**High-torque digital steering servo**

**Who and why**
- Drivers of 1/8 and 1/10 model cars and boats need a stronger steering servo that drops into a standard tray, survives spray and plugs into any receiver.

**Performance, at 7.4 V**
- 35 kg cm (3.43 N m) stalled.
- 60 degrees in 0.22 s or less, unloaded.
- 180 degrees of travel from 500 to 2,500 microsecond pulses. Whatever the signal does, the horn must stop within 105 degrees of centre.
- Moves 4.7 kg on a 25 mm horn, in short steering moves.
- Bears its own stall through a 25 mm horn (137 N), pushing sideways in any direction.
- No more than 1.5 degrees of free play at the horn.

**Supply**
- 6.0 to 7.4 V from the receiver, at most 5 A.

**Fits**
- Tray opening 41 x 20.5 mm, without a notch for the lead; the servo may be tilted in, lead end first. Under the tray, 6 mm is free beyond that end of the opening.
- Tray holes on 50 x 10 mm, for M3 screws in grommets or bare M4.
- Output axis 10 mm from the opening's centre, towards the lead end.
- Horn: 25-tooth spline, 5.9 mm across, held by an M3 screw.
- Lead 300 mm long, with a JR-type three-way plug, 2.54 mm pitch.

**Size and mass**
- At most 26 mm below the tray face and 20 mm above it, to the end of the spline.
- At most 80 g with the lead.

**Environment**
- IP54, in air up to 40 °C.

**Business**
- 200,000 a year.
- Factory cost below 12 US dollars, packed.

# The design

## What 35 kg cm asks of a 20 mm wide case

A stall is the structural load: 3.43 N m at the output, and 3.43 / 0.025 = 137 N sideways on the horn. The steering load is 4.7 x 9.81 x 0.025 = 1.15 N m.

A 17 x 18 mm coreless brushed motor fits across the case. Its winding, with lead and bridge, draws 3.87 A stalled at 7.4 V, within the 5 A supply. It gives 4.7 mN m/A x (3.87 - 0.15) A = 17.5 mN m, and runs free at 14,500 rpm.

I assume a gear efficiency of 0.75, and 0.10 N m of friction in the output's upper bearing. With the winding at 20 °C, torque then needs a ratio of at least 3.53 / (0.0175 x 0.75) = 269. The speed target needs 45.5 rpm, so at most 14,500 / 45.5 = 319. The ratio must lie between these.

## Main choices

| Choice | Taken | Rejected, and why |
|---|---|---|
| Motor | coreless brushed | Brushless: a third half-bridge and commutation add cost, and the brushed motor can reach the torque |
| Train | four spur stages | Three: the last wheel, 17.1 mm across, allows only 3:1. The other two must then give 90:1 or more, about 9.5 each. At module 0.3 on nine teeth that is a wheel of 26 mm, wider than the case |
| Case | aluminium band between nylon covers | All nylon: it conducts heat several hundred times worse than aluminium, and the motor loses 1.4² x 1.8 = 3.5 W at rated load. All aluminium: both covers would need long milling, against the cost aim |
| Position sensor | potentiometer on the output axis | Magnet and sensor chip: dearer, and the travel is below one turn |

## Folding 273:1 over the motor

The stages are 46/9, 49/11, 36/9 and 33/11, together 273:1. Output, centre pin, gear 2 and motor stand at x = 10, -1, -10 and -9.25 mm from the case centre.

Gear 2 must sit 9 mm from the centre pin. Its wheel is 15 mm across in a tray 15.7 mm wide inside, so it can hardly leave the centre line, and lands above the motor pinion. Its shaft cannot pass down to the deck floor. A moulded bridge therefore spans the pinion and carries the lower journal, and the second wheel is a bell that covers the bridge.

The last mesh carries 3,430 / 8.25 = 416 N. Over 4.5 mm of face at module 0.5 that is 185 MPa before the tooth form factor, and 500 to 600 MPa after it. Brass would yield, so these gears are case-hardened steel. The motor pinion carries only 17.5 / 1.35 = 13 N and can be brass.

The last two meshes push the same way on the centre pin and put about 345 N on its upper bush. That bush sits in a 9 mm boss, tied to the output bearing's boss by a web 4.5 mm wide. The 2 mm pin is hardened and held at both ends.

## Holding the output shaft

The lower bearing, 6 x 13 x 3.5, sits inside the output gear on a hollow spigot of the deck. It overlaps the wheel's face by 1.65 mm, which saves height, and lets the potentiometer's shaft through. The upper bearing, a bronze bush of 6 x 10 x 2.5, is pressed into the top cover.

Bearing centres are 9.05 mm apart, and the mesh lies 2.35 mm above the lower one. The tooth force is 416 / cos 20° = 442 N:

- Mesh alone: 442 x 2.35 / 9.05 = 115 N on the upper bearing and 327 N on the lower.
- Horn, 13.6 mm above the lower bearing: 137 x 13.6 / 9.05 = 206 N more on the upper when it pushes with the mesh, so 321 N.
- Horn against the mesh: 69 N more on the lower, so 396 N.

A ball bearing of the upper one's size is rated about 220 N static, 101 N too little for the first horn case. Those of the lower one's size have 345 to 440 N, depending on the make, and the weaker makes fall short in the second.

A lug on the output gear meets two blocks in the top cover at 95 degrees either side. In a stall it presses with about 3,430 / 6.5 = 530 N on 7 mm², or 76 MPa. The block pushes back 6.05 mm above the lower bearing, which puts 530 x 6.05 / 9.05 = 354 N on the upper bearing and 176 N on the lower. This push stands 75 degrees from the mesh force; together they load the upper bearing with 400 N and the lower with 410 N, more than the horn does.

The upper bearing is therefore a bush, which carries 400 / (6 x 2.5) = 27 MPa, a fraction of what phosphor bronze stands. A larger ball bearing would take height or stop-block face. The lower one is bought to a static rating of 430 N or more. With grease, at a friction coefficient of 0.1, the bush costs up to 321 x 0.1 x 0.003 = 0.10 N m in a stall, and a third of that at rated load.

## Reading the angle without lost motion

The potentiometer sits under the deck. An acetal coupler with crush ribs joins its flats to a slot in the output gear. A recess leaves 0.5 mm above the shaft's end, so a push on the horn goes into the lower bearing instead.

The deck carries the motor, the potentiometer and the lower end of the train. It is free by 0.15 mm in the band. Ten crush ribs centre it in the top cover, and four lands with 0.02 mm of grip resist its turning.

## Keeping spray out

Both case joints use the same silicone gasket, 1.1 mm high. The grooves are 0.9 mm high above and 0.8 mm below, a squeeze of 18 and 27 percent. The shaft O-ring's 0.8 mm cord is squeezed to 0.63 mm. Each screw head has an O-ring, and a soft boot grips the lead.

## Pieces and processes at 200,000 a year

| Piece | Material | Process and what it asks |
|---|---|---|
| Top cover, bottom cover, deck | PA6-GF30 | injection moulded; draft, and cores that pull straight |
| Middle case | aluminium 6063-T6 | extruded, sawn, milled from both ends, anodised; one constant section |
| Output gear | 16MnCr5 | metal injection moulded, then tapped, hardened and ground at the bearing seats; the lug stands where a hob would run out |
| Wheels, pinions 1 to 3 | 16MnCr5 | turned, hobbed, case-hardened; wheel holes broached to take the pinions' teeth |
| Motor pinion, pin bushes | brass C360 | turned; the pinion also hobbed |
| Upper bearing | phosphor bronze | turned, and reamed to run on the ground shaft |
| Coupler | acetal | injection moulded |
| Gaskets | silicone | pressed in a mould |
| Cable boot | TPE | injection moulded, with a slide for the lead |
| Control board | FR4 | four layers |
| Label, board pad | PET, foam | die cut |

Bought: motor, potentiometer, lower bearing, centre pin, O-rings, screws, plug parts and lead tie.

## Board, lead and heat

The board lies beside the motor, under the potentiometer. The lead has three 22 AWG cores. Two wires go to the motor and three to the potentiometer; the latter are about 30 mm long, so they can be soldered with the board outside the case. No wire crosses a moving joint.

A stall heats the winding with 3.87² x 1.8 = 27 W. The controller cuts the current to a fifth after 1.5 s: 27 x 1.5 / 0.8 J/K = 51 K of rise. It stops the drive while the case is over 70 °C.

## Building it from the deck up

1. Press a bush into the deck. Screw on the motor, with its pinion, and the potentiometer.
2. Slide the middle case over the motor from below.
3. Drop in the centre pin, gear 1, gear 2, the output gear with its bearing and coupler, then gear 3.
4. Lay the upper gasket and lower the top cover, which already holds its two pin bushes, O-ring and greased bearing; the spline enters first and guides it.
5. Fit the lower gasket, board, boot and bottom cover.
6. Drive four 2 x 28 mm screws through the stack into the top cover, with about 5 mm of thread.

With the top cover off, the gears lift out from above.

## Check against the brief

| Target | Verdict |
|---|---|
| 3.43 N m stalled | To be tested at 20 °C: 0.0175 x 273 x 0.75 = 3.58 N m, less 0.10 in the upper bearing, leaves 3.48; it fails if gear efficiency is below 0.74. In 40 °C air the winding has 8 percent more resistance, which leaves about 3.2: missed, and a ratio near 290 is needed |
| 60 degrees in 0.22 s | To be tested: 0.19 s from the motor's free speed; the rest is for starting, stopping, and seal and gear drag |
| 180 degrees, pulse range | Travel met: 90 degrees either way, 5 short of the stops; the pulse scale is to be tested with the controller |
| Stop within 105 degrees | To be tested: contact comes at 95, but the nylon blocks must bear 76 MPa hot, and the impact at full speed; its force must first be worked out, and the blocks given more face or metal inserts if they can't bear it |
| 4.7 kg on 25 mm | Met for short moves: 1.15 N m needed; 1.4 A gives 0.0047 x (1.4 - 0.15) x 273 x 0.75 = 1.20, less 0.03 in the upper bearing, so 1.17 rated, about a third of the stall torque; were the gears only 0.6 efficient, 1.7 A of the 3.87 would still do it; held for minutes, the controller cuts back |
| Stall through the horn, any direction | Not shown: upper bearing 321 N, or 321 / (6 x 2.5) = 21 MPa on bronze; lower bearing 396 N against 430 N; but the deck's nylon spigot under it sees 396 x 1.75 / 19.4 = 36 MPa at its foot, before the notch. Its strength hot, damp and over many stalls has to be worked out, or the spigot made of metal |
| Play of 1.5 degrees | To be tested: the teeth give 0.6, pins and seats an estimated 0.4, and the upper bearing's clearance about 0.1 on a 25 mm horn |
| 6.0 to 7.4 V, 5 A | To be tested with the controller: 3.9 A stalled. In a reversal at full speed the motor's own 7.1 V would add to the supply's and draw (7.4 + 7.1) / 1.91 ohm = 7.6 A; braked to 1 V first, it draws (7.4 + 1) / 1.91 = 4.4 A |
| Tray, holes, axis, spline, lead, plug | Met by size: body 40 x 20 mm; holes 4.5 mm on 50 x 10; axis at 10; 25 teeth, 5.9 mm, M3; lead 300 mm; plug pitch 2.54 mm; the soft boot stands 5.2 mm beyond the body, with 6 free, and goes in first. The lead must turn down within the boot: to be tried, and the boot shortened if it can't |
| 26 mm below, 20 mm above | Met: 23.6 mm below, 17.7 mm above |
| 80 g | To be tested; estimate 70 g |
| IP54, 40 °C air | To be tested |
| 200,000 a year | Open: the processes suit it, but cavities, cycle times and capacity are still to be worked out |
| 12 dollars | Not costed; quotes for pieces, assembly and packing must settle it before release; brushed motor, potentiometer, moulded covers and extruded band serve it |

## Wear in the upper bearing, and braking before a reversal

- The bush rubs where a ball bearing would roll. Its wear, which adds to the horn's play, is to be tested under steering loads.
- The controller shorts the motor until the potentiometer shows less than 45 degrees a second, where the motor's own voltage is 1 V, and only then reverses it. The braking current stays in motor and bridge. That slows a reversal slightly.

design.py (build123d, millimetres) builds the pieces and their assembly, and ends with product, the parts list, where each made piece names the folder of its shop programs. Its other words: bodies: what moves as one, the first standing still; joins: how the copies of a body hold; joints: a tree, each at 0 in the pose drawn; couples: gears, screws, belts and cables; cables: drawn only; order: each copy with the way it comes from, and how far; show: about six seconds of the product at work; stands: false if it is held, hung or bolted down; mounted: what a wall, door or bench holds; part_of: the larger machine; in_place: wound, tied or threaded where it sits; yearly: how many are made in a year; spec: the ratings, loads, sizes and flows of such a product; drives: what moves each axis; tools: tool points with their payload; tolerances: datums, sizes and fits that matter, by piece. Part 1 of 2:

FILE: design.py
"""Digital servo, 35 kg cm, 6.0 to 7.4 V.

The case is laid out upright: X along it toward the lead, Y across it, Z from the bottom face toward the spline."""
import math
from collections import namedtuple

from build123d import *


# ---- Case
CASE_L, CASE_W, CASE_R, BAND_R = 40, 20, 1.4, 1
BAND_Z0, BAND_Z1 = 7.5, 23.5
DRAFT, SHUT_OFF = 0.7, 3
WALL, LEAD_IN = 1.2, 0.3
CRUSH, CRUSH_RIB_R, CRUSH_PLAY = 0.045, 0.3, 0.08  # ribs that yield in a moulded seat
OUT_X = 10
SCREW_X, SCREW_Y = 17.7, 7.6
SCREW_D, SCREW_L, SCREW_HEAD_D, SCREW_HEAD_H = 2, 28, 3.4, 1.2
SCREW_HOLE_D, SCREW_PILOT_D, SCREW_PILOT_Z = 2.3, 1.6, 31

# ---- Top cover
TOP_Z0 = BAND_Z1 + 0.1  # clear of the middle case, so that it clamps the deck
EAR_L, EAR_W, EAR_R, EAR_Z1 = 55, 19, 4, 27
EAR_HOLE_D, EAR_HOLE_X, EAR_HOLE_Y, EAR_SLOT = 4.5, 25, 5, 2  # for a servo tray drilled 50 x 10, M3 in grommets or M4
RIB_W, RIB_X, RIB_TOE, RIB_H, EAR_EDGE_R = 1.5, 26, 0.6, 2, 0.25
EJECTOR_D, EJECTOR_X, EJECTOR_DEPTH = 2.8, 22, 0.1
SHOULDER, SHOULDER_BLENDS, SHOULDER_R = [(-20, 32.8), (3.5, 35.5), (14, 35.6), (20, 32.3)], (120, 3), 0.6
ROOF_Z, ROOF_FOOT_Z, ROOF_W, ROOF_X0, ROOF_X1, ROOF_R = 36.7, 32, 17.4, -15.7, 19, 0.9
ROOF_LEAN, ROOF_END_LEAN, BEVEL_X, BEVEL, BEVEL_R, ROOF_EDGE_R = 5, 25, 14.6, 35, 1.5, 0.25
PLATFORM_Z, PLATFORM_X, TONGUE_D, GROOVE_W, GROOVE_Z = 36.8, -3.4, 5, 0.7, 36.4
LABEL_X, LABEL_L, LABEL_W, LABEL_R, LABEL_T, LABEL_DEPTH = -9.9, 9.6, 15.4, 0.5, 0.2, 0.3
BOSS_D, BOSS_FOOT_D, BOSS_Z, BOSS_R, SKIRT_Z, SKIRT_LEAN, SHAFT_HOLE_D = 12, 12.5, 37.6, 0.4, 33.6, 41, 6.2
ROOM_L, ROOM_W, ROOM_CORNER, CEILING_W = 37.8, 17.8, 22.5, 15
SEAT_BOSS_D, CENTRE_BOSS_D, BUSH_BOSS_D, WEB_T, CENTRE_WEB_T = 12.8, 9, 6.9, 1, 4.5
STOP_ANGLE, STOP_L, STOP_LEAD_IN, STOP_CORE, STOP_CORE_D = 95, 6, 0.5, (4.6, 7.6), 1.4
REGISTER_R, REGISTER_PLAY, REGISTER_GRIP, REGISTER_RIB_R, REGISTER_RIB_PITCH = 1.2, 0.12, 0.02, 0.8, (12, 6)
REGISTER_LAND_X, REGISTER_LAND_L = 15.2, 2.8

# ---- Bottom cover
FLOOR_BEVEL_W, FLOOR_BEVEL_H, FLOOR_BLEND_R, POCKET_Z, POCKET_R = 1.8, 1.2, 1, 1.8, 2
GATE_D, GATE_DEPTH = 1.2, 0.3
TUB_L, TUB_W, TUB_CORNER, TUB_MOTOR_D = 36.3, 16.3, 22.4, 17.5
SUMP_Z, SUMP_CORNER, SUMP_LEAN = 3, 21.3, 15
LIP_T, LIP_H, LIP_LEAN, LIP_MOTOR_GAP = 0.6, 0.7, 10, 5
POST_X, POST_T, POST_Y = (2.6, 11.6), 1.1, 7.6

# ---- Middle case, inside
RECESS_L, RECESS_W, RECESS_CORNER, RECESS_R = 37.4, 17.4, 22.2, 2
LEDGE, BAY_R, BOARD_RECESS_X, DECK_RECESS_Z = 0.5, 1, 0.2, 20.2
MOTOR_BORE_D, MOTOR_WEB = 17.1, 1.1  # the bore cools the motor and places the deck, which is free in its recess

# ---- Seals
REBATE_LIP, REBATE_H, REBATE_R = 0.45, 0.8, 1.6
GASKET_W, GASKET_H = 0.5, 1.1
SHAFT_RING, SHAFT_GLAND_D, SHAFT_GLAND_Z = (6, 0.8), 7.25, 36.9
SCREW_RING, SCREW_GLAND_D, SCREW_GLAND_H = (2, 0.5), 2.8, 0.7

# ---- Gear train: (46 / 9) x (49 / 11) x (36 / 9) x (33 / 11) = 273 : 1
# Each mesh has more backlash than the 0.044 that its seats may take. The teeth leave the horn 0.6 degrees of play, pins and seats 0.4 more
Gear = namedtuple("Gear", "module teeth shift tip_d pressure_angle backlash", defaults=(20, 0.02))
MOTOR_PINION, WHEEL_1 = Gear(0.3, 9, 0.5, 3.5, backlash=0.03), Gear(0.3, 46, -0.5, 14.1, backlash=0.05)
PINION_1, WHEEL_2 = Gear(0.3, 11, 0.5, 4.15), Gear(0.3, 49, -0.5, 15, backlash=0.05)
PINION_2, WHEEL_3 = Gear(0.4, 9, 0.5, 4.7), Gear(0.4, 36, -0.5, 14.8, backlash=0.03)
PINION_3, OUT_WHEEL = Gear(0.5, 11, 0.4, 6.85), Gear(0.5, 33, -0.4, 17.1, backlash=0.04)
SPLINE = Gear(0.22, 25, 0.2, 5.9, 30, 0)  # 25T servo horn
FACE_1, FACE_2, FACE_3, FACE_4 = 1.2, 1.5, 2.5, 4.5
STUB_1_D, STUB_2_D, STUB_3_D, STUB_GRIP = 3.5, 3.8, 5.7, 0.02
PIN_D, BORE_CHAMFER, CENTRE_PIN_L = 2, 0.1, 14.8
BORE_1_D, BORE_3_D = 2.05, 2.02  # the first pinion's thin rim closes as its wheel is pressed on
JOURNAL_D, JOURNAL_CHAMFER, LOWER_JOURNAL_L, UPPER_JOURNAL_L = 1.97, 0.3, 2.6, 1.9
BUSH_D, BUSH_L, BUSH_GRIP, BUSH_CHAMFER, BUSH_FLANGE_D, BUSH_FLANGE_T = 4.5, 2, 0.05, 0.2, 5.5, 0.3
BELL_D, BELL_ROOM_D, BELL_TOP = 9.6, 7.8, 1.5
END_FLOAT, GEAR_GAP = 0.15, 0.35  # each gear lies on its lower thrust face, and lifted by its float still clears the next
CENTRE_X = OUT_X - OUT_WHEEL.module * (OUT_WHEEL.teeth + PINION_3.teeth) / 2
BRIDGE_X = CENTRE_X - WHEEL_3.module * (WHEEL_3.teeth + PINION_2.teeth) / 2
MOTOR_X = CENTRE_X - WHEEL_1.module * (WHEEL_1.teeth + MOTOR_PINION.teeth) / 2

# ---- Gear deck, and the levels of the train above it
DECK_L, DECK_W, DECK_CORNER, DECK_R = 37.3, 17.3, 22.15, 1.85
DECK_Z0, DECK_RIM_Z, DECK_WALL, DECK_PLAY = 20.4, 24.7, 0.8, 0.15
BRIDGE_D, BRIDGE_ROOM_D, BRIDGE_TOP_Z, BRIDGE_NOSE_D, BRIDGE_BORE_D, BRIDGE_CLEAR = 7, 4.4, 28, 3.2, 2.04, 0.2
FENCE_T, FENCE_L, FENCE_H, POT_BOSS_D, POT_SCREW_X, POT_SCREW_PILOT_D = 1, 7, 2.8, 3.4, 2.9, 1.45
GATE_POST, GATE_POST_D, SPIGOT_RIB_T, SPIGOT_FOOT_D = (2.7, 6), 2.2, 3, 7.4
DECK_SEAT_Z = BAND_Z1 - REBATE_H
GEAR_1_Z = DECK_Z0 + BUSH_L
DECK_Z1 = GEAR_1_Z - BUSH_FLANGE_T
WHEEL_2_Z = GEAR_1_Z + FACE_1 + GEAR_GAP
GEAR_3_Z = WHEEL_2_Z + FACE_2 + GEAR_GAP
WHEEL_3_Z = GEAR_3_Z + FACE_4 + GEAR_GAP
TRAIN_TOP_Z = WHEEL_3_Z + FACE_3
WINDOW_Z = WHEEL_2_Z + END_FLOAT
TOP_BUSH_Z = TRAIN_TOP_Z + END_FLOAT
BRIDGE_BUSH_Z = TRAIN_TOP_Z + GEAR_GAP
PINION_2_L = BRIDGE_BUSH_Z - END_FLOAT - BRIDGE_TOP_Z
HANG_Z = TOP_BUSH_Z + BUSH_FLANGE_T

# ---- Output gear
SPLINE_Z0, SPLINE_Z1, SPLINE_CHAMFER = 37, 41.3, 0.3
HORN_SCREW_D, HORN_SINK_D = 3, 3.7  # M3 horn screw
HORN_THREAD_L, HORN_DRILL_D, HORN_DRILL_L = 6.5, 2.5, 8.5
Bearing = namedtuple("Bearing", "bore outside width inner_land outer_land")
LOWER_BEARING, BEARING_EDGE = Bearing(6, 13, 3.5, 8, 11), 0.15
UPPER_BEARING_BORE, UPPER_BEARING_D, UPPER_BEARING_L = 6.01, 10, 2.5  # a bush: it gets 400 N, and a ball bearing of this size bears 220
UPPER_BEARING_Z, LOWER_BEARING_Z = TRAIN_TOP_Z + GEAR_GAP, WHEEL_2_Z
UPPER_SEAT_D, SHAFT_D, LOWER_SEAT_D, SPIGOT_D = 9.95, 5.99, 12.99, 5.99  # the bush and the lower outer ring are pressed in, the inner ring is pushed on by hand
SPIGOT_TOP_Z = LOWER_BEARING_Z + LOWER_BEARING.width - 0.1
HUB_D, COLLAR_D, RELIEF_H, SLOT_W, SLOT_L, SLOT_H, SLOT_R = 14.6, 6.8, 0.2, 4, 5, 1.8, 0.8
COUPLER_H, COUPLER_RIB_PITCH = 1.5, 1.7
POT_ROOM_D, POT_ROOM_H = 3.4, 0.4  # keeps the horn's thrust off the potentiometer's shaft
SLOT_TOP_Z = LOWER_BEARING_Z + LOWER_BEARING.width + RELIEF_H + SLOT_H
LUG_W, LUG_D, LUG_TOP_D = 3, 17, 13

# ---- Motor, potentiometer and board
MOTOR_D, MOTOR_L, MOTOR_CAP_D, MOTOR_CAP_L = 17, 18, 15, 0.8
MOTOR_PILOT_D, MOTOR_PILOT_H, MOTOR_SHAFT_D, MOTOR_SCREW_Y = 6, 0.8, 1.5, 5.5
MOTOR_SCREW_D, MOTOR_SCREW_L, MOTOR_SCREW_HOLE_D = 1.6, 4, 1.9
WINDING_D, WINDING_T, WINDING_L = 14.6, 0.7, 12.5
MOTOR_TAG_X, MOTOR_TAG_Y, MOTOR_TAG_H = 3, 5.6, 0.9
MOTOR_PINION_Z, MOTOR_PINION_L, MOTOR_KNURL_D = 21.5, 2.3, 1.56
POT_A, POT_H, POT_SHAFT_D, POT_FLATS, POT_TAG_PITCH, POT_TAG_H = 11, 4.2, 3, 2, 2.5, 1.2
POT_SCREW_D, POT_SCREW_L, POT_SCREW_HEAD_D = 1.7, 4, 4.5
BOARD_Z, BOARD_T, BOARD_PLAY = 9.5, 0.8, 0.2
LEAD_PADS = {"brown": (13.2, -2.2), "red": (13.2, 0), "orange": (13.2, 2.2)}
MOTOR_PADS = [(2, -MOTOR_TAG_Y), (2, MOTOR_TAG_Y)]
POT_PADS = [(16.8, -1.8), (16.8, 0), (16.8, 1.8)]
LEAD_HOLE_D, MOTOR_HOLE_D, POT_HOLE_D = 1, 0.9, 0.6
PAD_X, PAD_L, PAD_W, PAD_R, PAD_T = 7, 7, 8, 1, 8

# ---- Lead
CORE_D, LEAD_Z = 1.4, 5.3
CORE_WEB, MOTOR_WIRE_D, POT_WIRE_D = 0.7, 0.9, 0.6
BOOT_FLANGE, BOOT_FLANGE_T, BOOT_ROOT, BOOT_TIP, BOOT_X1 = (6.8, 4.3), 0.8, (6.2, 3.5), (5.4, 2.6), 25.2
BOOT_NECK_W, BOOT_NECK_L, NOTCH_Z = 5.6, 1.4, 3.9
ANCHOR_W, ANCHOR_T, ANCHOR_Z0, HOOK_W, HOOK_Z = 9, 1.5, 2.5, 6, 9.3  # the boot's inner flange
SLACK_X, SLACK_R, SLACK_PITCH, SLACK_Z = 5.5, 3.4, 0.9, (14.3, 12.5)  # the loop in the potentiometer's wires
PLUG_L, PLUG_W, PLUG_T, PLUG_KEY, PLUG_PITCH = 14.2, 7.7, 2.6, 0.6, 2.54  # JR receiver socket, 0.64 mm square pins
PLUG_GRIP_L, PLUG_GRIP_W, PLUG_GRIP_T, PLUG_WAY, PLUG_MOUTH = 4.8, 8, 3.1, 1.8, 1
LATCH_X0, LATCH_X1, WINDOW_X1, LATCH_W = 5.2, 8.2, 10.4, 1.1
BARB = 0.4
TIE_W, TIE_T, TIE_PITCH, TIE_SLANT = 1.6, 0.5, 2.6, 15

# ---- Pose
POSE = Location(Plane((0, 0, CASE_W / 2), x_dir=(0, -1, 0), z_dir=(-1, 0, 0)))
HANK = Location((7, -46, 17), (-3, -22, 18))
PLUG = Location((-9.6, -64, 11.6), (64, 18, -129))

UP = (Align.CENTER, Align.CENTER, Align.MIN)
DOWN = (Align.CENTER, Align.CENTER, Align.MAX)
SCREW_PLACES = [(i * SCREW_X, j * SCREW_Y) for i in (1, -1) for j in (1, -1)]


def tan(angle):
    return math.tan(math.radians(angle))


def polar(radius, angle):
    return radius * math.cos(math.radians(angle)), radius * math.sin(math.radians(angle))


def level(z):
    return Plane.XY.offset(z)


def root_d(gear):
    return gear.module * (gear.teeth - 2.5 + 2 * gear.shift)


def toothed(gear, turn=0, tip_d=None, grip=0):
    """Involute teeth, the first centred `turn` degrees from +X. tip_d cuts them down to stubs, and grip thins them."""
    alpha, pitch_r = math.radians(gear.pressure_angle), gear.module * gear.teeth / 2
    base_r, root_r, tip_r = pitch_r * math.cos(alpha), (root_d(gear) - grip) / 2, ((tip_d or gear.tip_d) - grip) / 2
    thickness = gear.module * (math.pi / 2 + 2 * gear.shift * math.tan(alpha)) - gear.backlash - grip

    def half_angle(r):
        roll = math.acos(min(base_r / r, 1))
        return math.degrees(thickness / 2 / pitch_r + math.tan(alpha) - alpha - math.tan(roll) + roll)

    radii = [root_r + (tip_r - root_r) * k / 4 for k in range(5)]
    step = 360 / gear.teeth
    with BuildSketch() as sketch:
        with BuildLine():
            for middle in (turn + k * step for k in range(gear.teeth)):
                rise = [polar(r, middle - half_angle(r)) for r in radii]
                fall = [polar(r, middle + half_angle(r)) for r in reversed(radii)]
                Spline(rise)
                ThreePointArc(rise[-1], polar(tip_r, middle), fall[0])
                Spline(fall)
                ThreePointArc(fall[-1], polar(root_r, middle + step / 2), polar(root_r, middle + step - half_angle(root_r)))
        make_face()
    return sketch.sketch


def octagon_points(length, width, corner, inset=0, x_from=None):
    """A rectangle whose corners are cut off along |x| + |y| = corner, to pass the case screws; x_from ends it square there."""
    a, b, c = length / 2 - inset, width / 2 - inset, corner - inset * math.sqrt(2)
    lead_end = [(c - b, -b), (a, a - c), (a, c - a), (c - b, b)]
    return lead_end + ([(-x, -y) for x, y in lead_end] if x_from is None else [(x_from + inset, b), (x_from + inset, -b)])


def octagon(length, width, corner, radius, inset=0, x_from=None):
    with BuildSketch() as sketch:
        Polygon(*octagon_points(length, width, corner, inset, x_from), align=None)
        fillet(sketch.vertices(), radius)
    return sketch.sketch


def turned(points):
    """A solid of revolution about Z, from (diameter, z) points."""
    with BuildPart() as part:
        with BuildSketch(Plane.XZ):
            Polygon(*[(d / 2, z) for d, z in points], align=None)
        revolve(axis=Axis.Z)
    return part.part


def rebate():
    with BuildSketch() as sketch:
        RectangleRounded(CASE_L - 2 * REBATE_LIP, CASE_W - 2 * REBATE_LIP, REBATE_R)
    return sketch.sketch


def above_shoulder(drop=0):
    with BuildPart() as part:
        with BuildSketch(Plane.XZ) as side:
            Polygon(*[(x, z - drop) for x, z in SHOULDER], (CASE_L / 2, SPLINE_Z1), (-CASE_L / 2, SPLINE_Z1), align=None)
            for (x, z), radius in zip(SHOULDER[1:], SHOULDER_BLENDS):
                fillet(side.vertices().sort_by_distance((x, z - drop))[0], radius)
        extrude(amount=CASE_W, both=True)
    return part.part


def roof(width, top_z, foot_z, inset=0):
    """The raised middle of the top cover: it leans in at the motor end and is bevelled at the lead end."""
    with BuildPart() as part:
        for z in (foot_z, top_z):
            x0 = ROOF_X0 + inset - (PLATFORM_Z - z) * tan(ROOF_END_LEAN)
            x1 = ROOF_X1 - inset + (foot_z - z) * tan(2 * DRAFT)
            with BuildSketch(level(z)):
                with Locations(((x0 + x1) / 2, 0)):
                    RectangleRounded(x1 - x0, width + 2 * (top_z - z) * tan(ROOF_LEAN), ROOF_R)
        loft(ruled=True)
        split(bisect_by=Plane((BEVEL_X, 0, ROOF_Z - inset), z_dir=(-tan(BEVEL), 0, -1)))
    return part.part


def beside_platform(gap=0):
    """What lies toward the shaft from the label's platform and its half-round tongue."""
    with BuildSketch() as sketch:
        with Locations((PLATFORM_X + gap, 0)):
            Rectangle(CASE_L, CASE_L, align=(Align.MIN, Align.CENTER))
        with Locations((PLATFORM_X + GROOVE_W, 0)):
            Circle(TONGUE_D / 2 + gap, mode=Mode.SUBTRACT)
    return sketch.sketch


def ears():
    """Each has two open holes and a rib."""
    with BuildPart() as rib:
        with BuildSketch(Plane.XZ):
            flank = [(RIB_X, EAR_Z1), (RIB_X, EAR_Z1 + RIB_TOE), (CASE_L / 2 - 0.5, EAR_Z1 + RIB_H)]
            Polygon(*flank, *[(-x, z) for x, z in reversed(flank)], align=None)
        extrude(amount=RIB_W / 2, both=True)
        fillet([e for e in rib.edges() if e.center().Z > EAR_Z1 + 0.1 and abs(e.center().X) > CASE_L / 2], EAR_EDGE_R)
    with BuildPart() as part:
        with BuildSketch(level(TOP_Z0)):
            RectangleRounded(EAR_L, EAR_W, EAR_R)
        extrude(amount=EAR_Z1 - TOP_Z0, taper=DRAFT)
        fillet(part.edges().group_by(Axis.Z)[-1], EAR_EDGE_R)
        with BuildSketch(level(TOP_Z0)):
            with GridLocations(2 * EAR_HOLE_X, 2 * EAR_HOLE_Y, 2, 2):
                Circle(EAR_HOLE_D / 2)
            with GridLocations(EAR_L, 2 * EAR_HOLE_Y, 2, 2):
                Rectangle(EAR_HOLE_D, EAR_SLOT)
        extrude(amount=EAR_Z1 - TOP_Z0, taper=-DRAFT, mode=Mode.SUBTRACT)
        add(rib.part)
    return part.part


def top_cover_skin():
    with BuildPart() as raised:
        add(roof(ROOF_W, PLATFORM_Z, ROOF_FOOT_Z))
        # A groove parts the label's platform from the roof, which lies a little lower
        extrude(level(GROOVE_Z) * (beside_platform() - beside_platform(GROOVE_W)), PLATFORM_Z - GROOVE_Z, mode=Mode.SUBTRACT)
        extrude(level(ROOF_Z) * beside_platform(), PLATFORM_Z - ROOF_Z, mode=Mode.SUBTRACT)
        fillet(raised.edges().filter_by(Axis.Y).filter_by_position(Axis.X, BEVEL_X - 0.1, BEVEL_X + 0.1), BEVEL_R)
        rim = [e for e in raised.edges() if e.bounding_box().min.Z > ROOF_FOOT_Z + 0.1 and e.bounding_box().size.X > TONGUE_D]
        fillet(rim, ROOF_EDGE_R)
    with BuildPart() as part:
        with BuildSketch(level(TOP_Z0)):
            RectangleRounded(CASE_L, CASE_W, CASE_R)
        extrude(amount=ROOF_Z - TOP_Z0, taper=DRAFT)
        add(above_shoulder(), mode=Mode.SUBTRACT)
        crown = [e for e in part.edges() if e.bounding_box().min.Z > ROOF_FOOT_Z]
        fillet([e for e in crown if e.bounding_box().size.Y < CASE_W / 2 or abs(e.center().X) > ROOM_L / 2], SHOULDER_R)
        add(raised.part)
        # Shaft boss, with its skirt down the bevel
        skirt_d = BOSS_FOOT_D + 2 * (ROOF_Z - SKIRT_Z) * tan(SKIRT_LEAN)
        boss = turned([(0, SKIRT_Z), (skirt_d, SKIRT_Z), (BOSS_FOOT_D, ROOF_Z), (BOSS_D, BOSS_Z), (0, BOSS_Z)])
        with Locations((OUT_X, 0)):
            add(boss)
        fillet(part.edges().group_by(Axis.Z)[-1], BOSS_R)
        with BuildSketch(level(PLATFORM_Z)):
            with Locations((LABEL_X, 0)):
                RectangleRounded(LABEL_L + 0.3, LABEL_W + 0.3, LABEL_R + 0.15)
        extrude(amount=-LABEL_DEPTH, mode=Mode.SUBTRACT)
        add(ears())
    return part.part


def lug_sweep(gap=0):
    """The room through which the output gear's stop lug turns; its outer corner slopes like the cover's bevel."""
    z0, top, tip_d, top_d = GEAR_3_Z + FACE_4, TRAIN_TOP_Z + gap, LUG_D + gap, LUG_TOP_D + gap
    return turned([(0, z0), (tip_d, z0), (tip_d, top - (tip_d - top_d) / 2 * tan(BEVEL)), (top_d, top), (0, top)])


def stop_block(side):
    """It meets the lug's flank, joins side wall, ceiling and bearing boss, and lets the bearing and gear 3 pass. It is cored against sinking."""
    plane = Plane((OUT_X, 0, WHEEL_3_Z), x_dir=(*polar(1, side * STOP_ANGLE), 0), z_dir=(0, 0, 1))
    pass_r, height = UPPER_BEARING_D / 2 + 0.05, ROOF_Z - WHEEL_3_Z
    with BuildPart() as part:
        with BuildSketch(plane):
            with Locations((CASE_W / 4, side * (LUG_W + STOP_L) / 2)):
                Rectangle(CASE_W / 2, STOP_L)
        extrude(amount=height, taper=-DRAFT)
        with Locations((OUT_X, 0, WHEEL_3_Z)):
            Cylinder(pass_r, height, align=UP, mode=Mode.SUBTRACT)
            Cone(pass_r + STOP_LEAD_IN, pass_r, STOP_LEAD_IN, align=UP, mode=Mode.SUBTRACT)
        with Locations((CENTRE_X, 0, WHEEL_3_Z)):
            clear_r = WHEEL_3.tip_d / 2 + GEAR_GAP
            Cone(clear_r, clear_r - height * tan(DRAFT), height, align=UP, mode=Mode.SUBTRACT)
        with Locations((STOP_CORE[0], side * STOP_CORE[1], WHEEL_3_Z)):
            Cone(STOP_CORE_D / 2, STOP_CORE_D / 2 - height * tan(DRAFT), height, align=UP, mode=Mode.SUBTRACT)
    return part.part


def top_cover_room():
    """All that is hollow in the top cover."""
    seat_top, gland_mouth = UPPER_BEARING_Z + UPPER_BEARING_L, SHAFT_GLAND_D + 2 * LEAD_IN * tan(30)
    seat = turned([(0, HANG_Z), (UPPER_SEAT_D + 2 * LEAD_IN, HANG_Z), (UPPER_SEAT_D, HANG_Z + LEAD_IN), (UPPER_SEAT_D, seat_top),
                   (gland_mouth, seat_top), (SHAFT_GLAND_D, seat_top + LEAD_IN), (SHAFT_GLAND_D, SHAFT_GLAND_Z),
                   (SHAFT_HOLE_D, SHAFT_GLAND_Z), (SHAFT_HOLE_D, BOSS_Z), (0, BOSS_Z)])
    with BuildPart() as part:
        extrude(level(DECK_RIM_Z) * octagon(ROOM_L, ROOM_W, ROOM_CORNER, 1), ROOF_Z - DECK_RIM_Z, taper=DRAFT)
        add(above_shoulder(WALL + 0.1) - roof(CEILING_W, ROOF_Z - WALL, ROOF_FOOT_Z - 2, WALL + 0.4), mode=Mode.SUBTRACT)
        with Locations((OUT_X, 0)):
            add(lug_sweep(GEAR_GAP))
        # Bosses for the bearing and the two bushes, tied by webs; the centre pin's takes the side load of the last two meshes
        with BuildSketch(level(HANG_Z)):
            with Locations((OUT_X, 0)):
                Circle(SEAT_BOSS_D / 2)
            with Locations((CENTRE_X, 0)):
                Circle(CENTRE_BOSS_D / 2)
                Rectangle(OUT_X - CENTRE_X, CENTRE_WEB_T, align=(Align.MIN, Align.CENTER))
            with Locations((BRIDGE_X, 0)):
                Circle(BUSH_BOSS_D / 2)
            Rectangle(OUT_X - BRIDGE_X, WEB_T)
        extrude(amount=ROOF_Z - HANG_Z, mode=Mode.SUBTRACT)
        with Locations((OUT_X, 0)):
            add(seat)
        for side in (1, -1):
            add(stop_block(side), mode=Mode.SUBTRACT)
        # Register for the deck's flange, which ten crush ribs centre; its round corners leave the rim over the gasket
        sunk = 2 * (REGISTER_RIB_R - REGISTER_PLAY - REGISTER_GRIP)
        with BuildSketch(level(TOP_Z0)):
            RectangleRounded(ROOM_L, ROOM_W, REGISTER_R)
            with GridLocations(REGISTER_RIB_PITCH[0], ROOM_W + sunk, 3, 2):
                Circle(REGISTER_RIB_R, mode=Mode.SUBTRACT)
            with GridLocations(ROOM_L + sunk, REGISTER_RIB_PITCH[1], 2, 2):
                Circle(REGISTER_RIB_R, mode=Mode.SUBTRACT)
            # Four lands under the stiff corner blocks keep the train's reaction from turning the deck, and the potentiometer with it
            with GridLocations(2 * REGISTER_LAND_X, ROOM_W, 2, 2):
                Rectangle(REGISTER_LAND_L, 2 * (REGISTER_PLAY + REGISTER_GRIP), mode=Mode.SUBTRACT)
        extrude(amount=DECK_RIM_Z - TOP_Z0)
        # The bushes' seats, and the screws' pilot holes
        with Locations((CENTRE_X, 0, HANG_Z), (BRIDGE_X, 0, BRIDGE_BUSH_Z + BUSH_FLANGE_T)):
            Cylinder(BUSH_FLANGE_D / 2 + 0.1, BUSH_FLANGE_T, align=DOWN)
            Cylinder(BUSH_D / 2, BUSH_L - BUSH_FLANGE_T + 0.1, align=UP)
            Cone(BUSH_D / 2 + BUSH_CHAMFER * tan(30), BUSH_D / 2, BUSH_CHAMFER, align=UP)
        with Locations(*[(x, y, DECK_RIM_Z) for x, y in SCREW_PLACES]):
            Cylinder(SCREW_PILOT_D / 2, SCREW_PILOT_Z - DECK_RIM_Z, align=UP)
            Cone(SCREW_D / 2, SCREW_PILOT_D / 2, LEAD_IN, align=UP)
        # The mark of an ejector pin under each ear
        with Locations((EJECTOR_X, 0, TOP_Z0), (-EJECTOR_X, 0, TOP_Z0)):
            Cylinder(EJECTOR_D / 2, EJECTOR_DEPTH, align=UP)
    return part.part


def make_top_cover():
    with BuildPart() as part:
        add(top_cover_skin())
        add(top_cover_room(), mode=Mode.SUBTRACT)
    return part.part


def bay():
    """The extruded opening for potentiometer and board."""
    with BuildSketch() as sketch:
        add(octagon(RECESS_L, RECESS_W, RECESS_CORNER, RECESS_R - LEDGE, LEDGE, x_from=MOTOR_X))
        with Locations((MOTOR_X, 0)):
            Circle(MOTOR_BORE_D / 2 + MOTOR_WEB, mode=Mode.SUBTRACT)
        fillet(sketch.vertices().group_by(Axis.X)[0], BAY_R)
    return sketch.sketch


def deck_outline(inset=0):
    return octagon(DECK_L, DECK_W, DECK_CORNER, DECK_R - inset, inset)


def board_recess(inset=0):
    return octagon(RECESS_L, RECESS_W, RECESS_CORNER, RECESS_R - inset, inset, x_from=BOARD_RECESS_X)


def make_middle_case():
    with BuildPart() as part:
        with BuildSketch(level(BAND_Z0)):
            RectangleRounded(CASE_L, CASE_W, BAND_R)
            add(bay(), mode=Mode.SUBTRACT)
            with Locations((MOTOR_X, 0)):
                Circle(MOTOR_BORE_D / 2, mode=Mode.SUBTRACT)
            with Locations(*SCREW_PLACES):
                Circle(SCREW_HOLE_D / 2, mode=Mode.SUBTRACT)
        extrude(amount=BAND_Z1 - BAND_Z0)
        for z in (BAND_Z0, BAND_Z1 - REBATE_H):
            extrude(level(z) * rebate(), REBATE_H, mode=Mode.SUBTRACT)
        extrude(level(DECK_RECESS_Z) * deck_outline(-DECK_PLAY), BAND_Z1 - DECK_RECESS_Z, mode=Mode.SUBTRACT)
        extrude(level(BAND_Z0) * board_recess(), BOARD_Z + BOARD_T - BAND_Z0, mode=Mode.SUBTRACT)
    return part.part


def bottom_cover_room():
    with BuildPart() as part:
        extrude(level(BAND_Z0) * octagon(TUB_L, TUB_W, TUB_CORNER, 1), SUMP_Z - BAND_Z0, taper=DRAFT)
        extrude(level(SUMP_Z) * octagon(TUB_L - 0.2, TUB_W - 0.2, SUMP_CORNER, 1.5), WALL - SUMP_Z, taper=SUMP_LEAN)
        # The walls give way to the motor, and to the boot's inner flange
        with BuildSketch(level(BAND_Z0)):
            with Locations((MOTOR_X, 0)):
                Circle(TUB_MOTOR_D / 2)
        extrude(amount=SUMP_Z - BAND_Z0, taper=DRAFT)
        with BuildSketch(level(BAND_Z0)):
            with Locations((RECESS_L / 2, 0)):
                RectangleRounded(2 * ANCHOR_T, ANCHOR_W + 0.3, 0.3, align=(Align.MAX, Align.CENTER))
        extrude(amount=ANCHOR_Z0 - 0.1 - BAND_Z0, taper=DRAFT)
    return part.part


def gasket_lip():
    """The inner wall of the lower gasket's groove. Where it is left out, the screws, the motor's can and the boot stand behind the gasket."""
    with BuildPart() as part:
        with BuildSketch(level(BAND_Z0)):
            Rectangle(TUB_L + 2 * LIP_T, TUB_W + 2 * LIP_T)
        extrude(amount=LIP_H, taper=LIP_LEAN)
        with BuildSketch(level(BAND_Z0)):
            Rectangle(TUB_L, TUB_W)
            with Locations(*SCREW_PLACES):
                Rectangle(SCREW_HOLE_D + 0.6, SCREW_HOLE_D + 0.6)
            with Locations((MOTOR_X, 0)):
                Rectangle(LIP_MOTOR_GAP, CASE_W)
                Circle(TUB_MOTOR_D / 2)
            with Locations((CASE_L / 2, 0)):
                Rectangle(4 * ANCHOR_T, ANCHOR_W + 0.3)
        extrude(amount=LIP_H, mode=Mode.SUBTRACT)
    return part.part


def boot_notch():
    with BuildPart() as part:
        with BuildSketch(level(NOTCH_Z)):
            with Locations((CASE_L / 2, 0)):
                Rectangle(4, BOOT_NECK_W)
        extrude(amount=BAND_Z0, taper=-SHUT_OFF)
    return part.part


def make_bottom_cover():
    with BuildPart() as part:
        with BuildSketch(level(BAND_Z0)):
            RectangleRounded(CASE_L, CASE_W, CASE_R)
        extrude(amount=FLOOR_BEVEL_H - BAND_Z0, taper=DRAFT)
        with BuildSketch(mode=Mode.PRIVATE) as floor:
            RectangleRounded(CASE_L - 2 * FLOOR_BEVEL_W, CASE_W - 2 * FLOOR_BEVEL_W, 0.5)
        loft([part.faces().sort_by(Axis.Z)[0], floor.face()], ruled=True)
        fillet([e for e in part.edges() if e.bounding_box().size.Z < 0.01 and e.center().Z < POCKET_Z], FLOOR_BLEND_R)
        # Corner pockets for the screw heads, with a gland for each O-ring
        with BuildSketch():
            with GridLocations(2 * (SCREW_X + POCKET_R), 2 * (SCREW_Y + POCKET_R), 2, 2):
                RectangleRounded(4 * POCKET_R, 4 * POCKET_R, POCKET_R)
        extrude(amount=POCKET_Z, mode=Mode.SUBTRACT)
        with Locations(*[(x, y, POCKET_Z) for x, y in SCREW_PLACES]):
            Cylinder(SCREW_GLAND_D / 2, SCREW_GLAND_H, align=UP, mode=Mode.SUBTRACT)
            Cylinder(SCREW_HOLE_D / 2, BAND_Z0, align=UP, mode=Mode.SUBTRACT)
        Cone(GATE_D / 2, GATE_D / 2 - 0.1, GATE_DEPTH, align=UP, mode=Mode.SUBTRACT)
        add(bottom_cover_room(), mode=Mode.SUBTRACT)
        add(boot_notch(), mode=Mode.SUBTRACT)
        add(gasket_lip())
        with BuildSketch(level(BOARD_Z - BOARD_PLAY)):
            with Locations(*[(x, side * (POST_Y + RECESS_W / 2 - 0.05) / 2) for x in POST_X for side in (1, -1)]):
                Rectangle(POST_T, RECESS_W / 2 - 0.05 - POST_Y)
        extrude(amount=BAND_Z0 - BOARD_Z + BOARD_PLAY)
        with BuildSketch(level(BAND_Z0)):
            with Locations(*[(x, side * (POST_Y + 0.7)) for x in POST_X for side in (1, -1)]):
                Rectangle(POST_T, 1.4)
        extrude(amount=WALL - BAND_Z0, taper=-DRAFT)
    return part.part


def deck_bores():
    """The room for the motor pinion, and the bore for the potentiometer's shaft."""
    with BuildPart() as part:
        with Locations((MOTOR_X, 0, DECK_Z0)):
            Cone(BRIDGE_ROOM_D / 2, BRIDGE_ROOM_D / 2 - (WINDOW_Z - DECK_Z0) * tan(SHUT_OFF), WINDOW_Z - DECK_Z0, align=UP)
        with Locations((OUT_X, 0, DECK_Z0)):
            Cone(POT_SHAFT_D / 2 + 0.15, POT_SHAFT_D / 2 + 0.05, SPIGOT_TOP_Z - DECK_Z0, align=UP)
    return part.part


def make_gear_deck():
    clear_r = WHEEL_1.tip_d / 2 + BRIDGE_CLEAR
    with BuildPart() as bridge:
        # Gear 2 runs in a bridge over the motor pinion; gear 1 drops straight past its open side
        with Locations((BRIDGE_X, 0, DECK_Z1)):
            Cone(BRIDGE_D / 2, BRIDGE_D / 2 - 0.15, BRIDGE_TOP_Z - 0.3 - DECK_Z1, align=UP)
        with Locations((CENTRE_X, 0, DECK_Z1)):
            Cone(clear_r, clear_r + (BRIDGE_TOP_Z - DECK_Z1) * tan(DRAFT), BRIDGE_TOP_Z - DECK_Z1, align=UP, mode=Mode.SUBTRACT)
        with Locations((BRIDGE_X, 0, BRIDGE_TOP_Z)):
            Cylinder(BRIDGE_NOSE_D / 2, 0.3, align=DOWN)
    with BuildPart() as spigot:
        # The lower bearing's hollow spigot
        with Locations((OUT_X, 0, DECK_Z1)):
            Cylinder(SPIGOT_FOOT_D / 2, LOWER_BEARING_Z - DECK_Z1, align=UP)
            Cylinder(SPIGOT_D / 2, SPIGOT_TOP_Z - DECK_Z1, align=UP)
        chamfer(spigot.edges().sort_by(Axis.Z)[-1], LEAD_IN)
        fillet(spigot.edges().filter_by_position(Axis.Z, LOWER_BEARING_Z - 0.01, LOWER_BEARING_Z + 0.01).sort_by(SortBy.RADIUS)[0], BEARING_EDGE)
    with BuildPart() as flange:
        with BuildSketch(level(DECK_SEAT_Z)):
            Rectangle(ROOM_L - 2 * REGISTER_PLAY, ROOM_W - 2 * REGISTER_PLAY)
        extrude(amount=DECK_RIM_Z - DECK_SEAT_Z)
        chamfer(flange.edges().group_by(Axis.Z)[-1], LEAD_IN)
        with BuildSketch(level(DECK_SEAT_Z)):
            with Locations(*SCREW_PLACES):
                Circle(SCREW_HOLE_D / 2)
            with GridLocations(2 * SCREW_X + 2, 2 * SCREW_Y + 2, 2, 2):
                Rectangle(3.6, 3.6)
        extrude(amount=DECK_RIM_Z - DECK_SEAT_Z, mode=Mode.SUBTRACT)
    with BuildPart() as part:
        # A tray that lies free in the middle case, with a flange that registers in the top cover
        extrude(level(DECK_Z0) * deck_outline(), DECK_SEAT_Z - DECK_Z0)
        chamfer(part.edges().group_by(Axis.Z)[0], LEAD_IN)
        add(flange.part)
        extrude(level(DECK_Z1) * deck_outline(DECK_WALL), DECK_RIM_Z - DECK_Z1, mode=Mode.SUBTRACT)
        add(bridge.part)
        add(spigot.part)
        # Ribs lead the bearing's load from the spigot to the rim
        with BuildSketch(level(DECK_Z1)):
            with Locations((OUT_X, 0)):
                Rectangle(SPIGOT_RIB_T, DECK_W - DECK_WALL)
                Rectangle(DECK_L / 2 - OUT_X - DECK_WALL / 2, SPIGOT_RIB_T, align=(Align.MIN, Align.CENTER))
        extrude(amount=LOWER_BEARING_Z - GEAR_GAP - DECK_Z1)
        # Underneath: the potentiometer's fence, the boss of its screw, and a post for the gate
        with BuildSketch(level(DECK_Z0)):
            with Locations((OUT_X, 0)):
                Rectangle(POT_A + 0.1 + 2 * FENCE_T, FENCE_L)
                Rectangle(FENCE_L, POT_A + 0.1 + 2 * FENCE_T)
        extrude(amount=-FENCE_H)
        with Locations((POT_SCREW_X, 0, DECK_Z0)):
            Cone(POT_BOSS_D / 2, POT_BOSS_D / 2 + 0.08, POT_H, align=DOWN)
        with Locations((*GATE_POST, DECK_Z0)):
            Cone(GATE_POST_D / 2, GATE_POST_D / 2 + 0.08, POT_H, align=DOWN)
        with Locations((OUT_X, 0, DECK_Z0)):
            Box(POT_A + 0.1, POT_A + 0.1, POT_H, align=DOWN, mode=Mode.SUBTRACT)
        with Locations((POT_SCREW_X, 0, DECK_Z0 - POT_H)):
            Cylinder(POT_SCREW_PILOT_D / 2, POT_SCREW_L + 0.7, align=UP, mode=Mode.SUBTRACT)
        # Motor pilot, pinion room, gear 2's bearing, the bush's seat and screw holes
        with Locations((MOTOR_X, 0, DECK_Z0)):
            Cylinder(MOTOR_PILOT_D / 2 + 0.01, MOTOR_PILOT_H + 0.1, align=UP, mode=Mode.SUBTRACT)
            Cone(MOTOR_PILOT_D / 2 + LEAD_IN, MOTOR_PILOT_D / 2, LEAD_IN, align=UP, mode=Mode.SUBTRACT)
        add(deck_bores(), mode=Mode.SUBTRACT)
        with Locations((BRIDGE_X, 0, BRIDGE_TOP_Z)):
            Cylinder(BRIDGE_BORE_D / 2, LOWER_JOURNAL_L + 0.3, align=DOWN, mode=Mode.SUBTRACT)
        for x, z, d in ((BRIDGE_X, BRIDGE_TOP_Z, BRIDGE_BORE_D), (CENTRE_X, DECK_Z1, BUSH_D)):
            with Locations((x, 0, z)):
                Cone(d / 2, d / 2 + BUSH_CHAMFER * tan(30), BUSH_CHAMFER, align=DOWN, mode=Mode.SUBTRACT)
        with Locations((CENTRE_X, 0, DECK_Z0)):
            Cylinder(BUSH_D / 2, BUSH_L, align=UP, mode=Mode.SUBTRACT)
        with Locations((MOTOR_X, MOTOR_SCREW_Y, DECK_Z0), (MOTOR_X, -MOTOR_SCREW_Y, DECK_Z0)):
            Cylinder(MOTOR_SCREW_HOLE_D / 2, DECK_Z1 - DECK_Z0, align=UP, mode=Mode.SUBTRACT)
    return part.part


def make_gasket():
    """Drawn unsqueezed."""
    with BuildPart() as part:
        with BuildSketch():
            for inset, mode in ((0.05, Mode.ADD), (0.05 + GASKET_W, Mode.SUBTRACT)):
                RectangleRounded(CASE_L - 2 * (REBATE_LIP + inset), CASE_W - 2 * (REBATE_LIP + inset), REBATE_R - inset, mode=mode)
        extrude(amount=GASKET_H / 2, both=True)
        fillet(part.edges().group_by(Axis.Z)[0] + part.edges().group_by(Axis.Z)[-1], 0.2)
    return part.part


def make_label():
    with BuildPart() as part:
        with BuildSketch():
            RectangleRounded(LABEL_L, LABEL_W, LABEL_R)
        extrude(amount=LABEL_T)
    return part.part


def make_board_pad():
    with BuildPart() as part:
        with BuildSketch():
            RectangleRounded(PAD_L, PAD_W, PAD_R)
        extrude(amount=PAD_T)
    return part.part


def boot_passage():
    """It follows the three cores and their webs, and narrows inward to squeeze them."""
    with BuildPart() as part:
        for x, squeeze in ((-BOOT_NECK_L - ANCHOR_T, 0.3), (BOOT_X1 - CASE_L / 2, 0.14)):
            with BuildSketch(Plane.YZ.offset(x)):
                with GridLocations(CORE_D, 1, 3, 1):
                    Circle((CORE_D - squeeze) / 2)
                Rectangle(2 * CORE_D, CORE_WEB - squeeze)
        loft(ruled=True)
    return part.part


def make_cable_boot():
    """Origin on the case's end face; the lead runs along X."""
    with BuildPart() as part:
        for x, size in ((BOOT_FLANGE_T, BOOT_ROOT), (BOOT_X1 - CASE_L / 2, BOOT_TIP)):
            with BuildSketch(Plane.YZ.offset(x)):
                RectangleRounded(*size, 0.5)
        loft(ruled=True)
        with BuildSketch(Plane.YZ):
            RectangleRounded(*BOOT_FLANGE, 0.4)
        extrude(amount=BOOT_FLANGE_T)
        # The inner flange lies behind the bottom cover on three sides, and hooks behind the middle case on the fourth
        foot_z, top_z, hook_z = ANCHOR_Z0 - LEAD_Z, BAND_Z0 + LIP_H - LEAD_Z, HOOK_Z - LEAD_Z
        with BuildSketch(Plane.YZ.offset(-BOOT_NECK_L)):
            with Locations((0, (foot_z + top_z) / 2)):
                RectangleRounded(ANCHOR_W, top_z - foot_z, 0.4)
        extrude(amount=-ANCHOR_T)
        with BuildSketch(Plane.XZ):
            hook = [(0, top_z), (0, hook_z - 0.2), (0.2, hook_z), (ANCHOR_T / 2, hook_z), (ANCHOR_T, top_z)]
            Polygon(*[(-BOOT_NECK_L - back, z) for back, z in hook], align=None)
        extrude(amount=HOOK_W / 2, both=True)
        with BuildSketch(Plane.YZ):
            # The neck fills the notch, a little oversize
            low, high = NOTCH_Z - LEAD_Z - 0.1, BAND_Z0 - LEAD_Z + 0.05
            foot, head = BOOT_NECK_W / 2 + 0.1, BOOT_NECK_W / 2 + 0.1 + (high - low) * tan(SHUT_OFF)
            Polygon((-foot, low), (foot, low), (head, 0), (head, high), (-head, high), (-head, 0), align=None)
        extrude(amount=-BOOT_NECK_L)
        add(boot_passage(), mode=Mode.SUBTRACT)
    return part.part


def pinion_teeth(gear, length, stub_d, stub_l, stub_on_top=False):
    """One end is turned down, and the stubs of its teeth are pressed into the wheel."""
    stub_z = length - stub_l if stub_on_top else 0
    with BuildPart() as part:
        extrude(toothed(gear), length)
        with BuildSketch(level(stub_z)):
            Circle(gear.tip_d)
            Circle(stub_d / 2, mode=Mode.SUBTRACT)
        extrude(amount=stub_l, mode=Mode.SUBTRACT)
    return part.part


def bored_pinion(gear, length, bore_d, stub_d, stub_l, stub_on_top=False):
    with BuildPart() as part:
        add(pinion_teeth(gear, length, stub_d, stub_l, stub_on_top))
        Cylinder(bore_d / 2, length, align=UP, mode=Mode.SUBTRACT)
        chamfer([e for e in part.edges().filter_by(GeomType.CIRCLE) if e.is_closed], BORE_CHAMFER)
    return part.part


def wheel(gear, face, mate, stub_d):
    with BuildPart() as part:
        extrude(toothed(gear, 180 / gear.teeth), face)
        extrude(toothed(mate, tip_d=stub_d, grip=STUB_GRIP), face, mode=Mode.SUBTRACT)
    return part.part


def make_motor_pinion():
    with BuildPart() as part:
        extrude(toothed(MOTOR_PINION), MOTOR_PINION_L)
        Cylinder(MOTOR_SHAFT_D / 2, MOTOR_PINION_L, align=UP, mode=Mode.SUBTRACT)
        chamfer([e for e in part.edges().group_by(Axis.Z)[0] if e.is_closed], 2 * BORE_CHAMFER)
    return part.part


def make_wheel_1():
    return wheel(WHEEL_1, FACE_1, PINION_1, STUB_1_D)


def make_pinion_1():
    return bored_pinion(PINION_1, GEAR_3_Z - GEAR_1_Z, BORE_1_D, STUB_1_D, FACE_1)


def make_wheel_2():
    """A bell that covers the deck's bridge."""
    room_h = BRIDGE_TOP_Z - WHEEL_2_Z
    with BuildPart() as part:
        extrude(toothed(WHEEL_2), FACE_2)
        Cylinder(BELL_D / 2, room_h + BELL_TOP, align=UP)
        chamfer(part.edges().sort_by(Axis.Z)[-1], 0.5)
        Cylinder(BELL_ROOM_D / 2, room_h, align=UP, mode=Mode.SUBTRACT)
        extrude(level(room_h) * toothed(PINION_2, tip_d=STUB_2_D, grip=STUB_GRIP), BELL_TOP, mode=Mode.SUBTRACT)
    return part.part


def make_pinion_2():
    """Its nine teeth leave no rim for a bore, so they are cut on a solid shaft, which runs in the bridge and in a bush."""
    with BuildPart() as part:
        Cylinder(JOURNAL_D / 2, LOWER_JOURNAL_L + PINION_2_L + UPPER_JOURNAL_L, align=UP)
        chamfer(part.edges().filter_by(GeomType.CIRCLE), JOURNAL_CHAMFER)
        with Locations((0, 0, LOWER_JOURNAL_L)):
            add(pinion_teeth(PINION_2, PINION_2_L, STUB_2_D, BELL_TOP))
    return part.part


def make_wheel_3():
    return wheel(WHEEL_3, FACE_3, PINION_3, STUB_3_D)


def make_pinion_3():
    return bored_pinion(PINION_3, TRAIN_TOP_Z - GEAR_3_Z, BORE_3_D, STUB_3_D, FACE_3, stub_on_top=True)


def spline_crown():
    """The room that the spline's chamfer leaves."""
    z0, top, wide = SPLINE_Z0 - LOWER_BEARING_Z, SPLINE_Z1 - LOWER_BEARING_Z, SPLINE.tip_d + 1
    return turned([(0, z0), (wide, z0), (wide, top - SPLINE_CHAMFER - 0.5), (SPLINE.tip_d - 2 * SPLINE_CHAMFER, top), (0, top)])


def output_hollow():
    """The lower bearing's seat, and above it the slot for the potentiometer's coupler and room for the end of its shaft."""
    width, land = LOWER_BEARING.width, LOWER_BEARING.outer_land
    mouth_d, floor = LOWER_SEAT_D + 2 * LEAD_IN, width + RELIEF_H
    with BuildPart() as part:
        add(turned([(0, 0), (mouth_d, 0), (LOWER_SEAT_D, LEAD_IN), (LOWER_SEAT_D, width), (land, width), (land, floor), (0, floor)]))
        with BuildSketch(level(floor)):
            RectangleRounded(SLOT_L, SLOT_W, SLOT_R)
        extrude(amount=SLOT_H)
        with BuildSketch(level(floor + LEAD_IN)):
            RectangleRounded(SLOT_L, SLOT_W, SLOT_R)
        extrude(amount=-LEAD_IN, taper=-30)
        with Locations((0, 0, floor + SLOT_H)):
            Cone(POT_ROOM_D / 2, POT_ROOM_D / 2 - POT_ROOM_H * tan(SHUT_OFF), POT_ROOM_H, align=UP)
    return part.part


def output_body():
    """Hub, wheel, stop lug, shaft and spline, before they are hollowed."""
    wheel_z, collar_z, spline_z, top = (z - LOWER_BEARING_Z for z in (GEAR_3_Z, UPPER_BEARING_Z - END_FLOAT, SPLINE_Z0, SPLINE_Z1))
    with BuildPart() as lug:
        Box(LUG_D, LUG_W, collar_z, align=(Align.MIN, Align.CENTER, Align.MIN))
        with Locations((0, 0, -LOWER_BEARING_Z)):
            add(lug_sweep(), mode=Mode.INTERSECT)
    with BuildPart() as part:
        extrude(level(spline_z) * toothed(SPLINE), top - spline_z)
        add(spline_crown(), mode=Mode.INTERSECT)
        Cylinder(SHAFT_D / 2, spline_z, align=UP)
        Cylinder(COLLAR_D / 2, collar_z, align=UP)
        Cylinder(HUB_D / 2, wheel_z, align=UP)
        extrude(level(wheel_z) * toothed(OUT_WHEEL), FACE_4)
        add(lug.part)
    return part.part


def make_output_gear():
    """Origin on the axis, at the mouth of the lower bearing's seat."""
    top = SPLINE_Z1 - LOWER_BEARING_Z
    drill_z, thread_z, sink = top - HORN_DRILL_L, top - HORN_THREAD_L, (HORN_SINK_D - HORN_SCREW_D) / 2
    horn_hole = turned([(0, drill_z - HORN_DRILL_D / 2 / tan(59)), (HORN_DRILL_D, drill_z), (HORN_DRILL_D, thread_z), (HORN_SCREW_D, thread_z),
                        (HORN_SCREW_D, top - sink), (HORN_SINK_D, top), (0, top)])
    with BuildPart() as part:
        add(output_body())
        add(output_hollow(), mode=Mode.SUBTRACT)
        add(horn_hole, mode=Mode.SUBTRACT)
    return part.part

def make_coupler():
    """Its ribs are crushed between the gear's slot and the potentiometer's flats, and leave no lost motion."""
    sunk = 2 * (CRUSH_RIB_R - CRUSH)
    with BuildPart() as part:
        with BuildSketch():
            RectangleRounded(SLOT_L - 2 * CRUSH_PLAY, SLOT_W - 2 * CRUSH_PLAY, SLOT_R)
            RectangleRounded(POT_SHAFT_D + 0.2, POT_FLATS + 2 * CRUSH_PLAY, 0.2, mode=Mode.SUBTRACT)
            for along, across in ((SLOT_L - 3 * SLOT_R, SLOT_W - sunk), (SLOT_L - sunk, COUPLER_RIB_PITCH), (COUPLER_RIB_PITCH, POT_FLATS + sunk)):
                with GridLocations(along, across, 2, 2):
                    Circle(CRUSH_RIB_R)
        extrude(amount=COUPLER_H)
    return part.part


def make_pin_bush():
    """Origin on its thrust face; it is pressed in up to its flange."""
    with BuildPart() as part:
        Cylinder((BUSH_D + BUSH_GRIP) / 2, BUSH_L, align=UP)
        chamfer(part.edges().sort_by(Axis.Z)[-1], BUSH_CHAMFER)
        Cylinder(BUSH_FLANGE_D / 2, BUSH_FLANGE_T, align=UP)
        Cylinder(PIN_D / 2, BUSH_L, align=UP, mode=Mode.SUBTRACT)
        chamfer(part.edges().filter_by(GeomType.CIRCLE).group_by(SortBy.RADIUS)[0], BUSH_CHAMFER)
    return part.part


def make_upper_bearing():
    """A plain bush, the same from both ends."""
    with BuildPart() as part:
        Cylinder(UPPER_BEARING_D / 2, UPPER_BEARING_L, align=UP)
        Cylinder(UPPER_BEARING_BORE / 2, UPPER_BEARING_L, align=UP, mode=Mode.SUBTRACT)
        chamfer(part.edges().filter_by(GeomType.CIRCLE), BEARING_EDGE)
    return part.part


def make_control_board():
    holes = [(LEAD_PADS.values(), LEAD_HOLE_D), (MOTOR_PADS, MOTOR_HOLE_D), (POT_PADS, POT_HOLE_D)]
    with BuildPart() as part:
        with BuildSketch():
            add(board_recess(BOARD_PLAY))
            for places, d in holes:
                with Locations(*places):
                    Circle(d / 2, mode=Mode.SUBTRACT)
        extrude(amount=BOARD_T)
    return part.part


# ---- Bought parts

def make_centre_pin():
    with BuildPart() as part:
        Cylinder(PIN_D / 2, CENTRE_PIN_L, align=UP)
        chamfer(part.edges().filter_by(GeomType.CIRCLE), 0.1 * PIN_D)
    return part.part


def inner_ring(bearing):
    with BuildPart() as part:
        Cylinder(bearing.inner_land / 2, bearing.width, align=UP)
        Cylinder(bearing.bore / 2, bearing.width, align=UP, mode=Mode.SUBTRACT)
        chamfer(part.edges().filter_by(GeomType.CIRCLE).group_by(SortBy.RADIUS)[0], BEARING_EDGE)
    return part.part


def outer_ring(bearing):
    bore, land, back, width = bearing.inner_land + 0.06, bearing.outer_land, 0.3, bearing.width
    return turned([(land, 0), (bearing.outside, 0), (bearing.outside, width), (land, width), (land, width - back), (bore, width - back), (bore, back), (land, back)])


def make_lower_bearing_inner():
    return inner_ring(LOWER_BEARING)


def make_lower_bearing_outer():
    return outer_ring(LOWER_BEARING)


def o_ring(bore, cord):
    with BuildPart() as part:
        Torus((bore + cord) / 2, cord / 2)
    return part.part


def make_shaft_o_ring():
    return o_ring(*SHAFT_RING)


def make_screw_o_ring():
    return o_ring(*SCREW_RING)


def pan_screw(d, length, head_d, head_h, washer_d=0):
    """Cross-recessed; the origin is under the head, and the shank points to -Z."""
    with BuildPart() as part:
        Cylinder(head_d / 2, head_h, align=UP)
        fillet(part.edges().sort_by(Axis.Z)[-1], 0.6 * head_h)
        if washer_d:
            Cylinder(washer_d / 2, 0.4, align=UP)
        Cylinder(d / 2, length, align=DOWN)
        chamfer(part.edges().sort_by(Axis.Z)[0], 0.15 * d)
        for plane in (Plane.XZ, Plane.YZ):
            with BuildSketch(plane):
                Polygon((-0.15 * d, 0.2), (0.15 * d, 0.2), (0.55 * d, head_h), (-0.55 * d, head_h), align=None)
            extrude(amount=0.12 * d, both=True, mode=Mode.SUBTRACT)
    return part.part


def make_case_screw():
    return pan_screw(SCREW_D, SCREW_L, SCREW_HEAD_D, SCREW_HEAD_H)


def make_motor_screw():
    return pan_screw(MOTOR_SCREW_D, MOTOR_SCREW_L, 3.2, 1.3)


def make_potentiometer_screw():
    return pan_screw(POT_SCREW_D, POT_SCREW_L, 3, 1.2, POT_SCREW_HEAD_D)


def make_motor():
    """Can, magnet and end cap; the origin is in the middle of the mounting face."""
    z0, z1, magnet_d = 1.8 - MOTOR_L, 2.2 - MOTOR_L + WINDING_L, WINDING_D - 2 * WINDING_T - 0.4
    air_gap = turned([(0, z0), (WINDING_D + 0.4, z0), (WINDING_D + 0.4, z1), (magnet_d, z1), (magnet_d, z0 + 1.4), (0, z0 + 1.4)])
    with BuildPart() as part:
        Cylinder(MOTOR_D / 2, MOTOR_L - MOTOR_CAP_L, align=DOWN)
        chamfer(part.edges().filter_by(GeomType.CIRCLE), 0.4)
        Cylinder(MOTOR_CAP_D / 2, MOTOR_L, align=DOWN)
        Cylinder(MOTOR_PILOT_D / 2, MOTOR_PILOT_H, align=UP)
        with Locations((0, 0, -MOTOR_L)):
            Cylinder(2.5, 0.7, align=DOWN)
            with Locations((MOTOR_TAG_X, MOTOR_TAG_Y), (MOTOR_TAG_X, -MOTOR_TAG_Y)):
                Box(0.4, 1.4, MOTOR_TAG_H, align=DOWN)
        with Locations((0, 0, MOTOR_PILOT_H)):
            Cylinder(MOTOR_SHAFT_D / 2 + 0.02, MOTOR_L + MOTOR_PILOT_H - 0.5, align=DOWN, mode=Mode.SUBTRACT)
        add(air_gap, mode=Mode.SUBTRACT)
        with Locations((0, MOTOR_SCREW_Y), (0, -MOTOR_SCREW_Y)):
            Cylinder(MOTOR_SCREW_D / 2, 3, align=DOWN, mode=Mode.SUBTRACT)
    return part.part


def make_motor_rotor():
    """The cup-shaped winding, and the shaft with a straight knurl for the pinion."""
    tail, knurl, tip = 0.55 - MOTOR_L, MOTOR_PINION_Z - DECK_Z0, MOTOR_PINION_Z + MOTOR_PINION_L - DECK_Z0
    cup_z0, cup_z1 = 2 - MOTOR_L, 2 - MOTOR_L + WINDING_L
    return turned([(0, tail), (MOTOR_SHAFT_D, tail), (MOTOR_SHAFT_D, cup_z0), (WINDING_D, cup_z0), (WINDING_D, cup_z1), (WINDING_D - 2 * WINDING_T, cup_z1),
                   (WINDING_D - 2 * WINDING_T, cup_z0 + 1), (MOTOR_SHAFT_D, cup_z0 + 1), (MOTOR_SHAFT_D, knurl), (MOTOR_KNURL_D, knurl),
                   (MOTOR_KNURL_D, tip - LEAD_IN), (MOTOR_SHAFT_D - LEAD_IN, tip), (0, tip)])


def make_potentiometer():
    """Origin in the middle of its mounting face."""
    with BuildPart() as part:
        with BuildSketch():
            RectangleRounded(POT_A, POT_A, 1)
        extrude(amount=-POT_H)
        with Locations(*[(-1, k * POT_TAG_PITCH, -POT_H) for k in (-1, 0, 1)]):
            Box(0.4, 1, POT_TAG_H, align=DOWN)
        Cylinder(POT_SHAFT_D / 2 + 0.02, POT_H - 1, align=DOWN, mode=Mode.SUBTRACT)
    return part.part
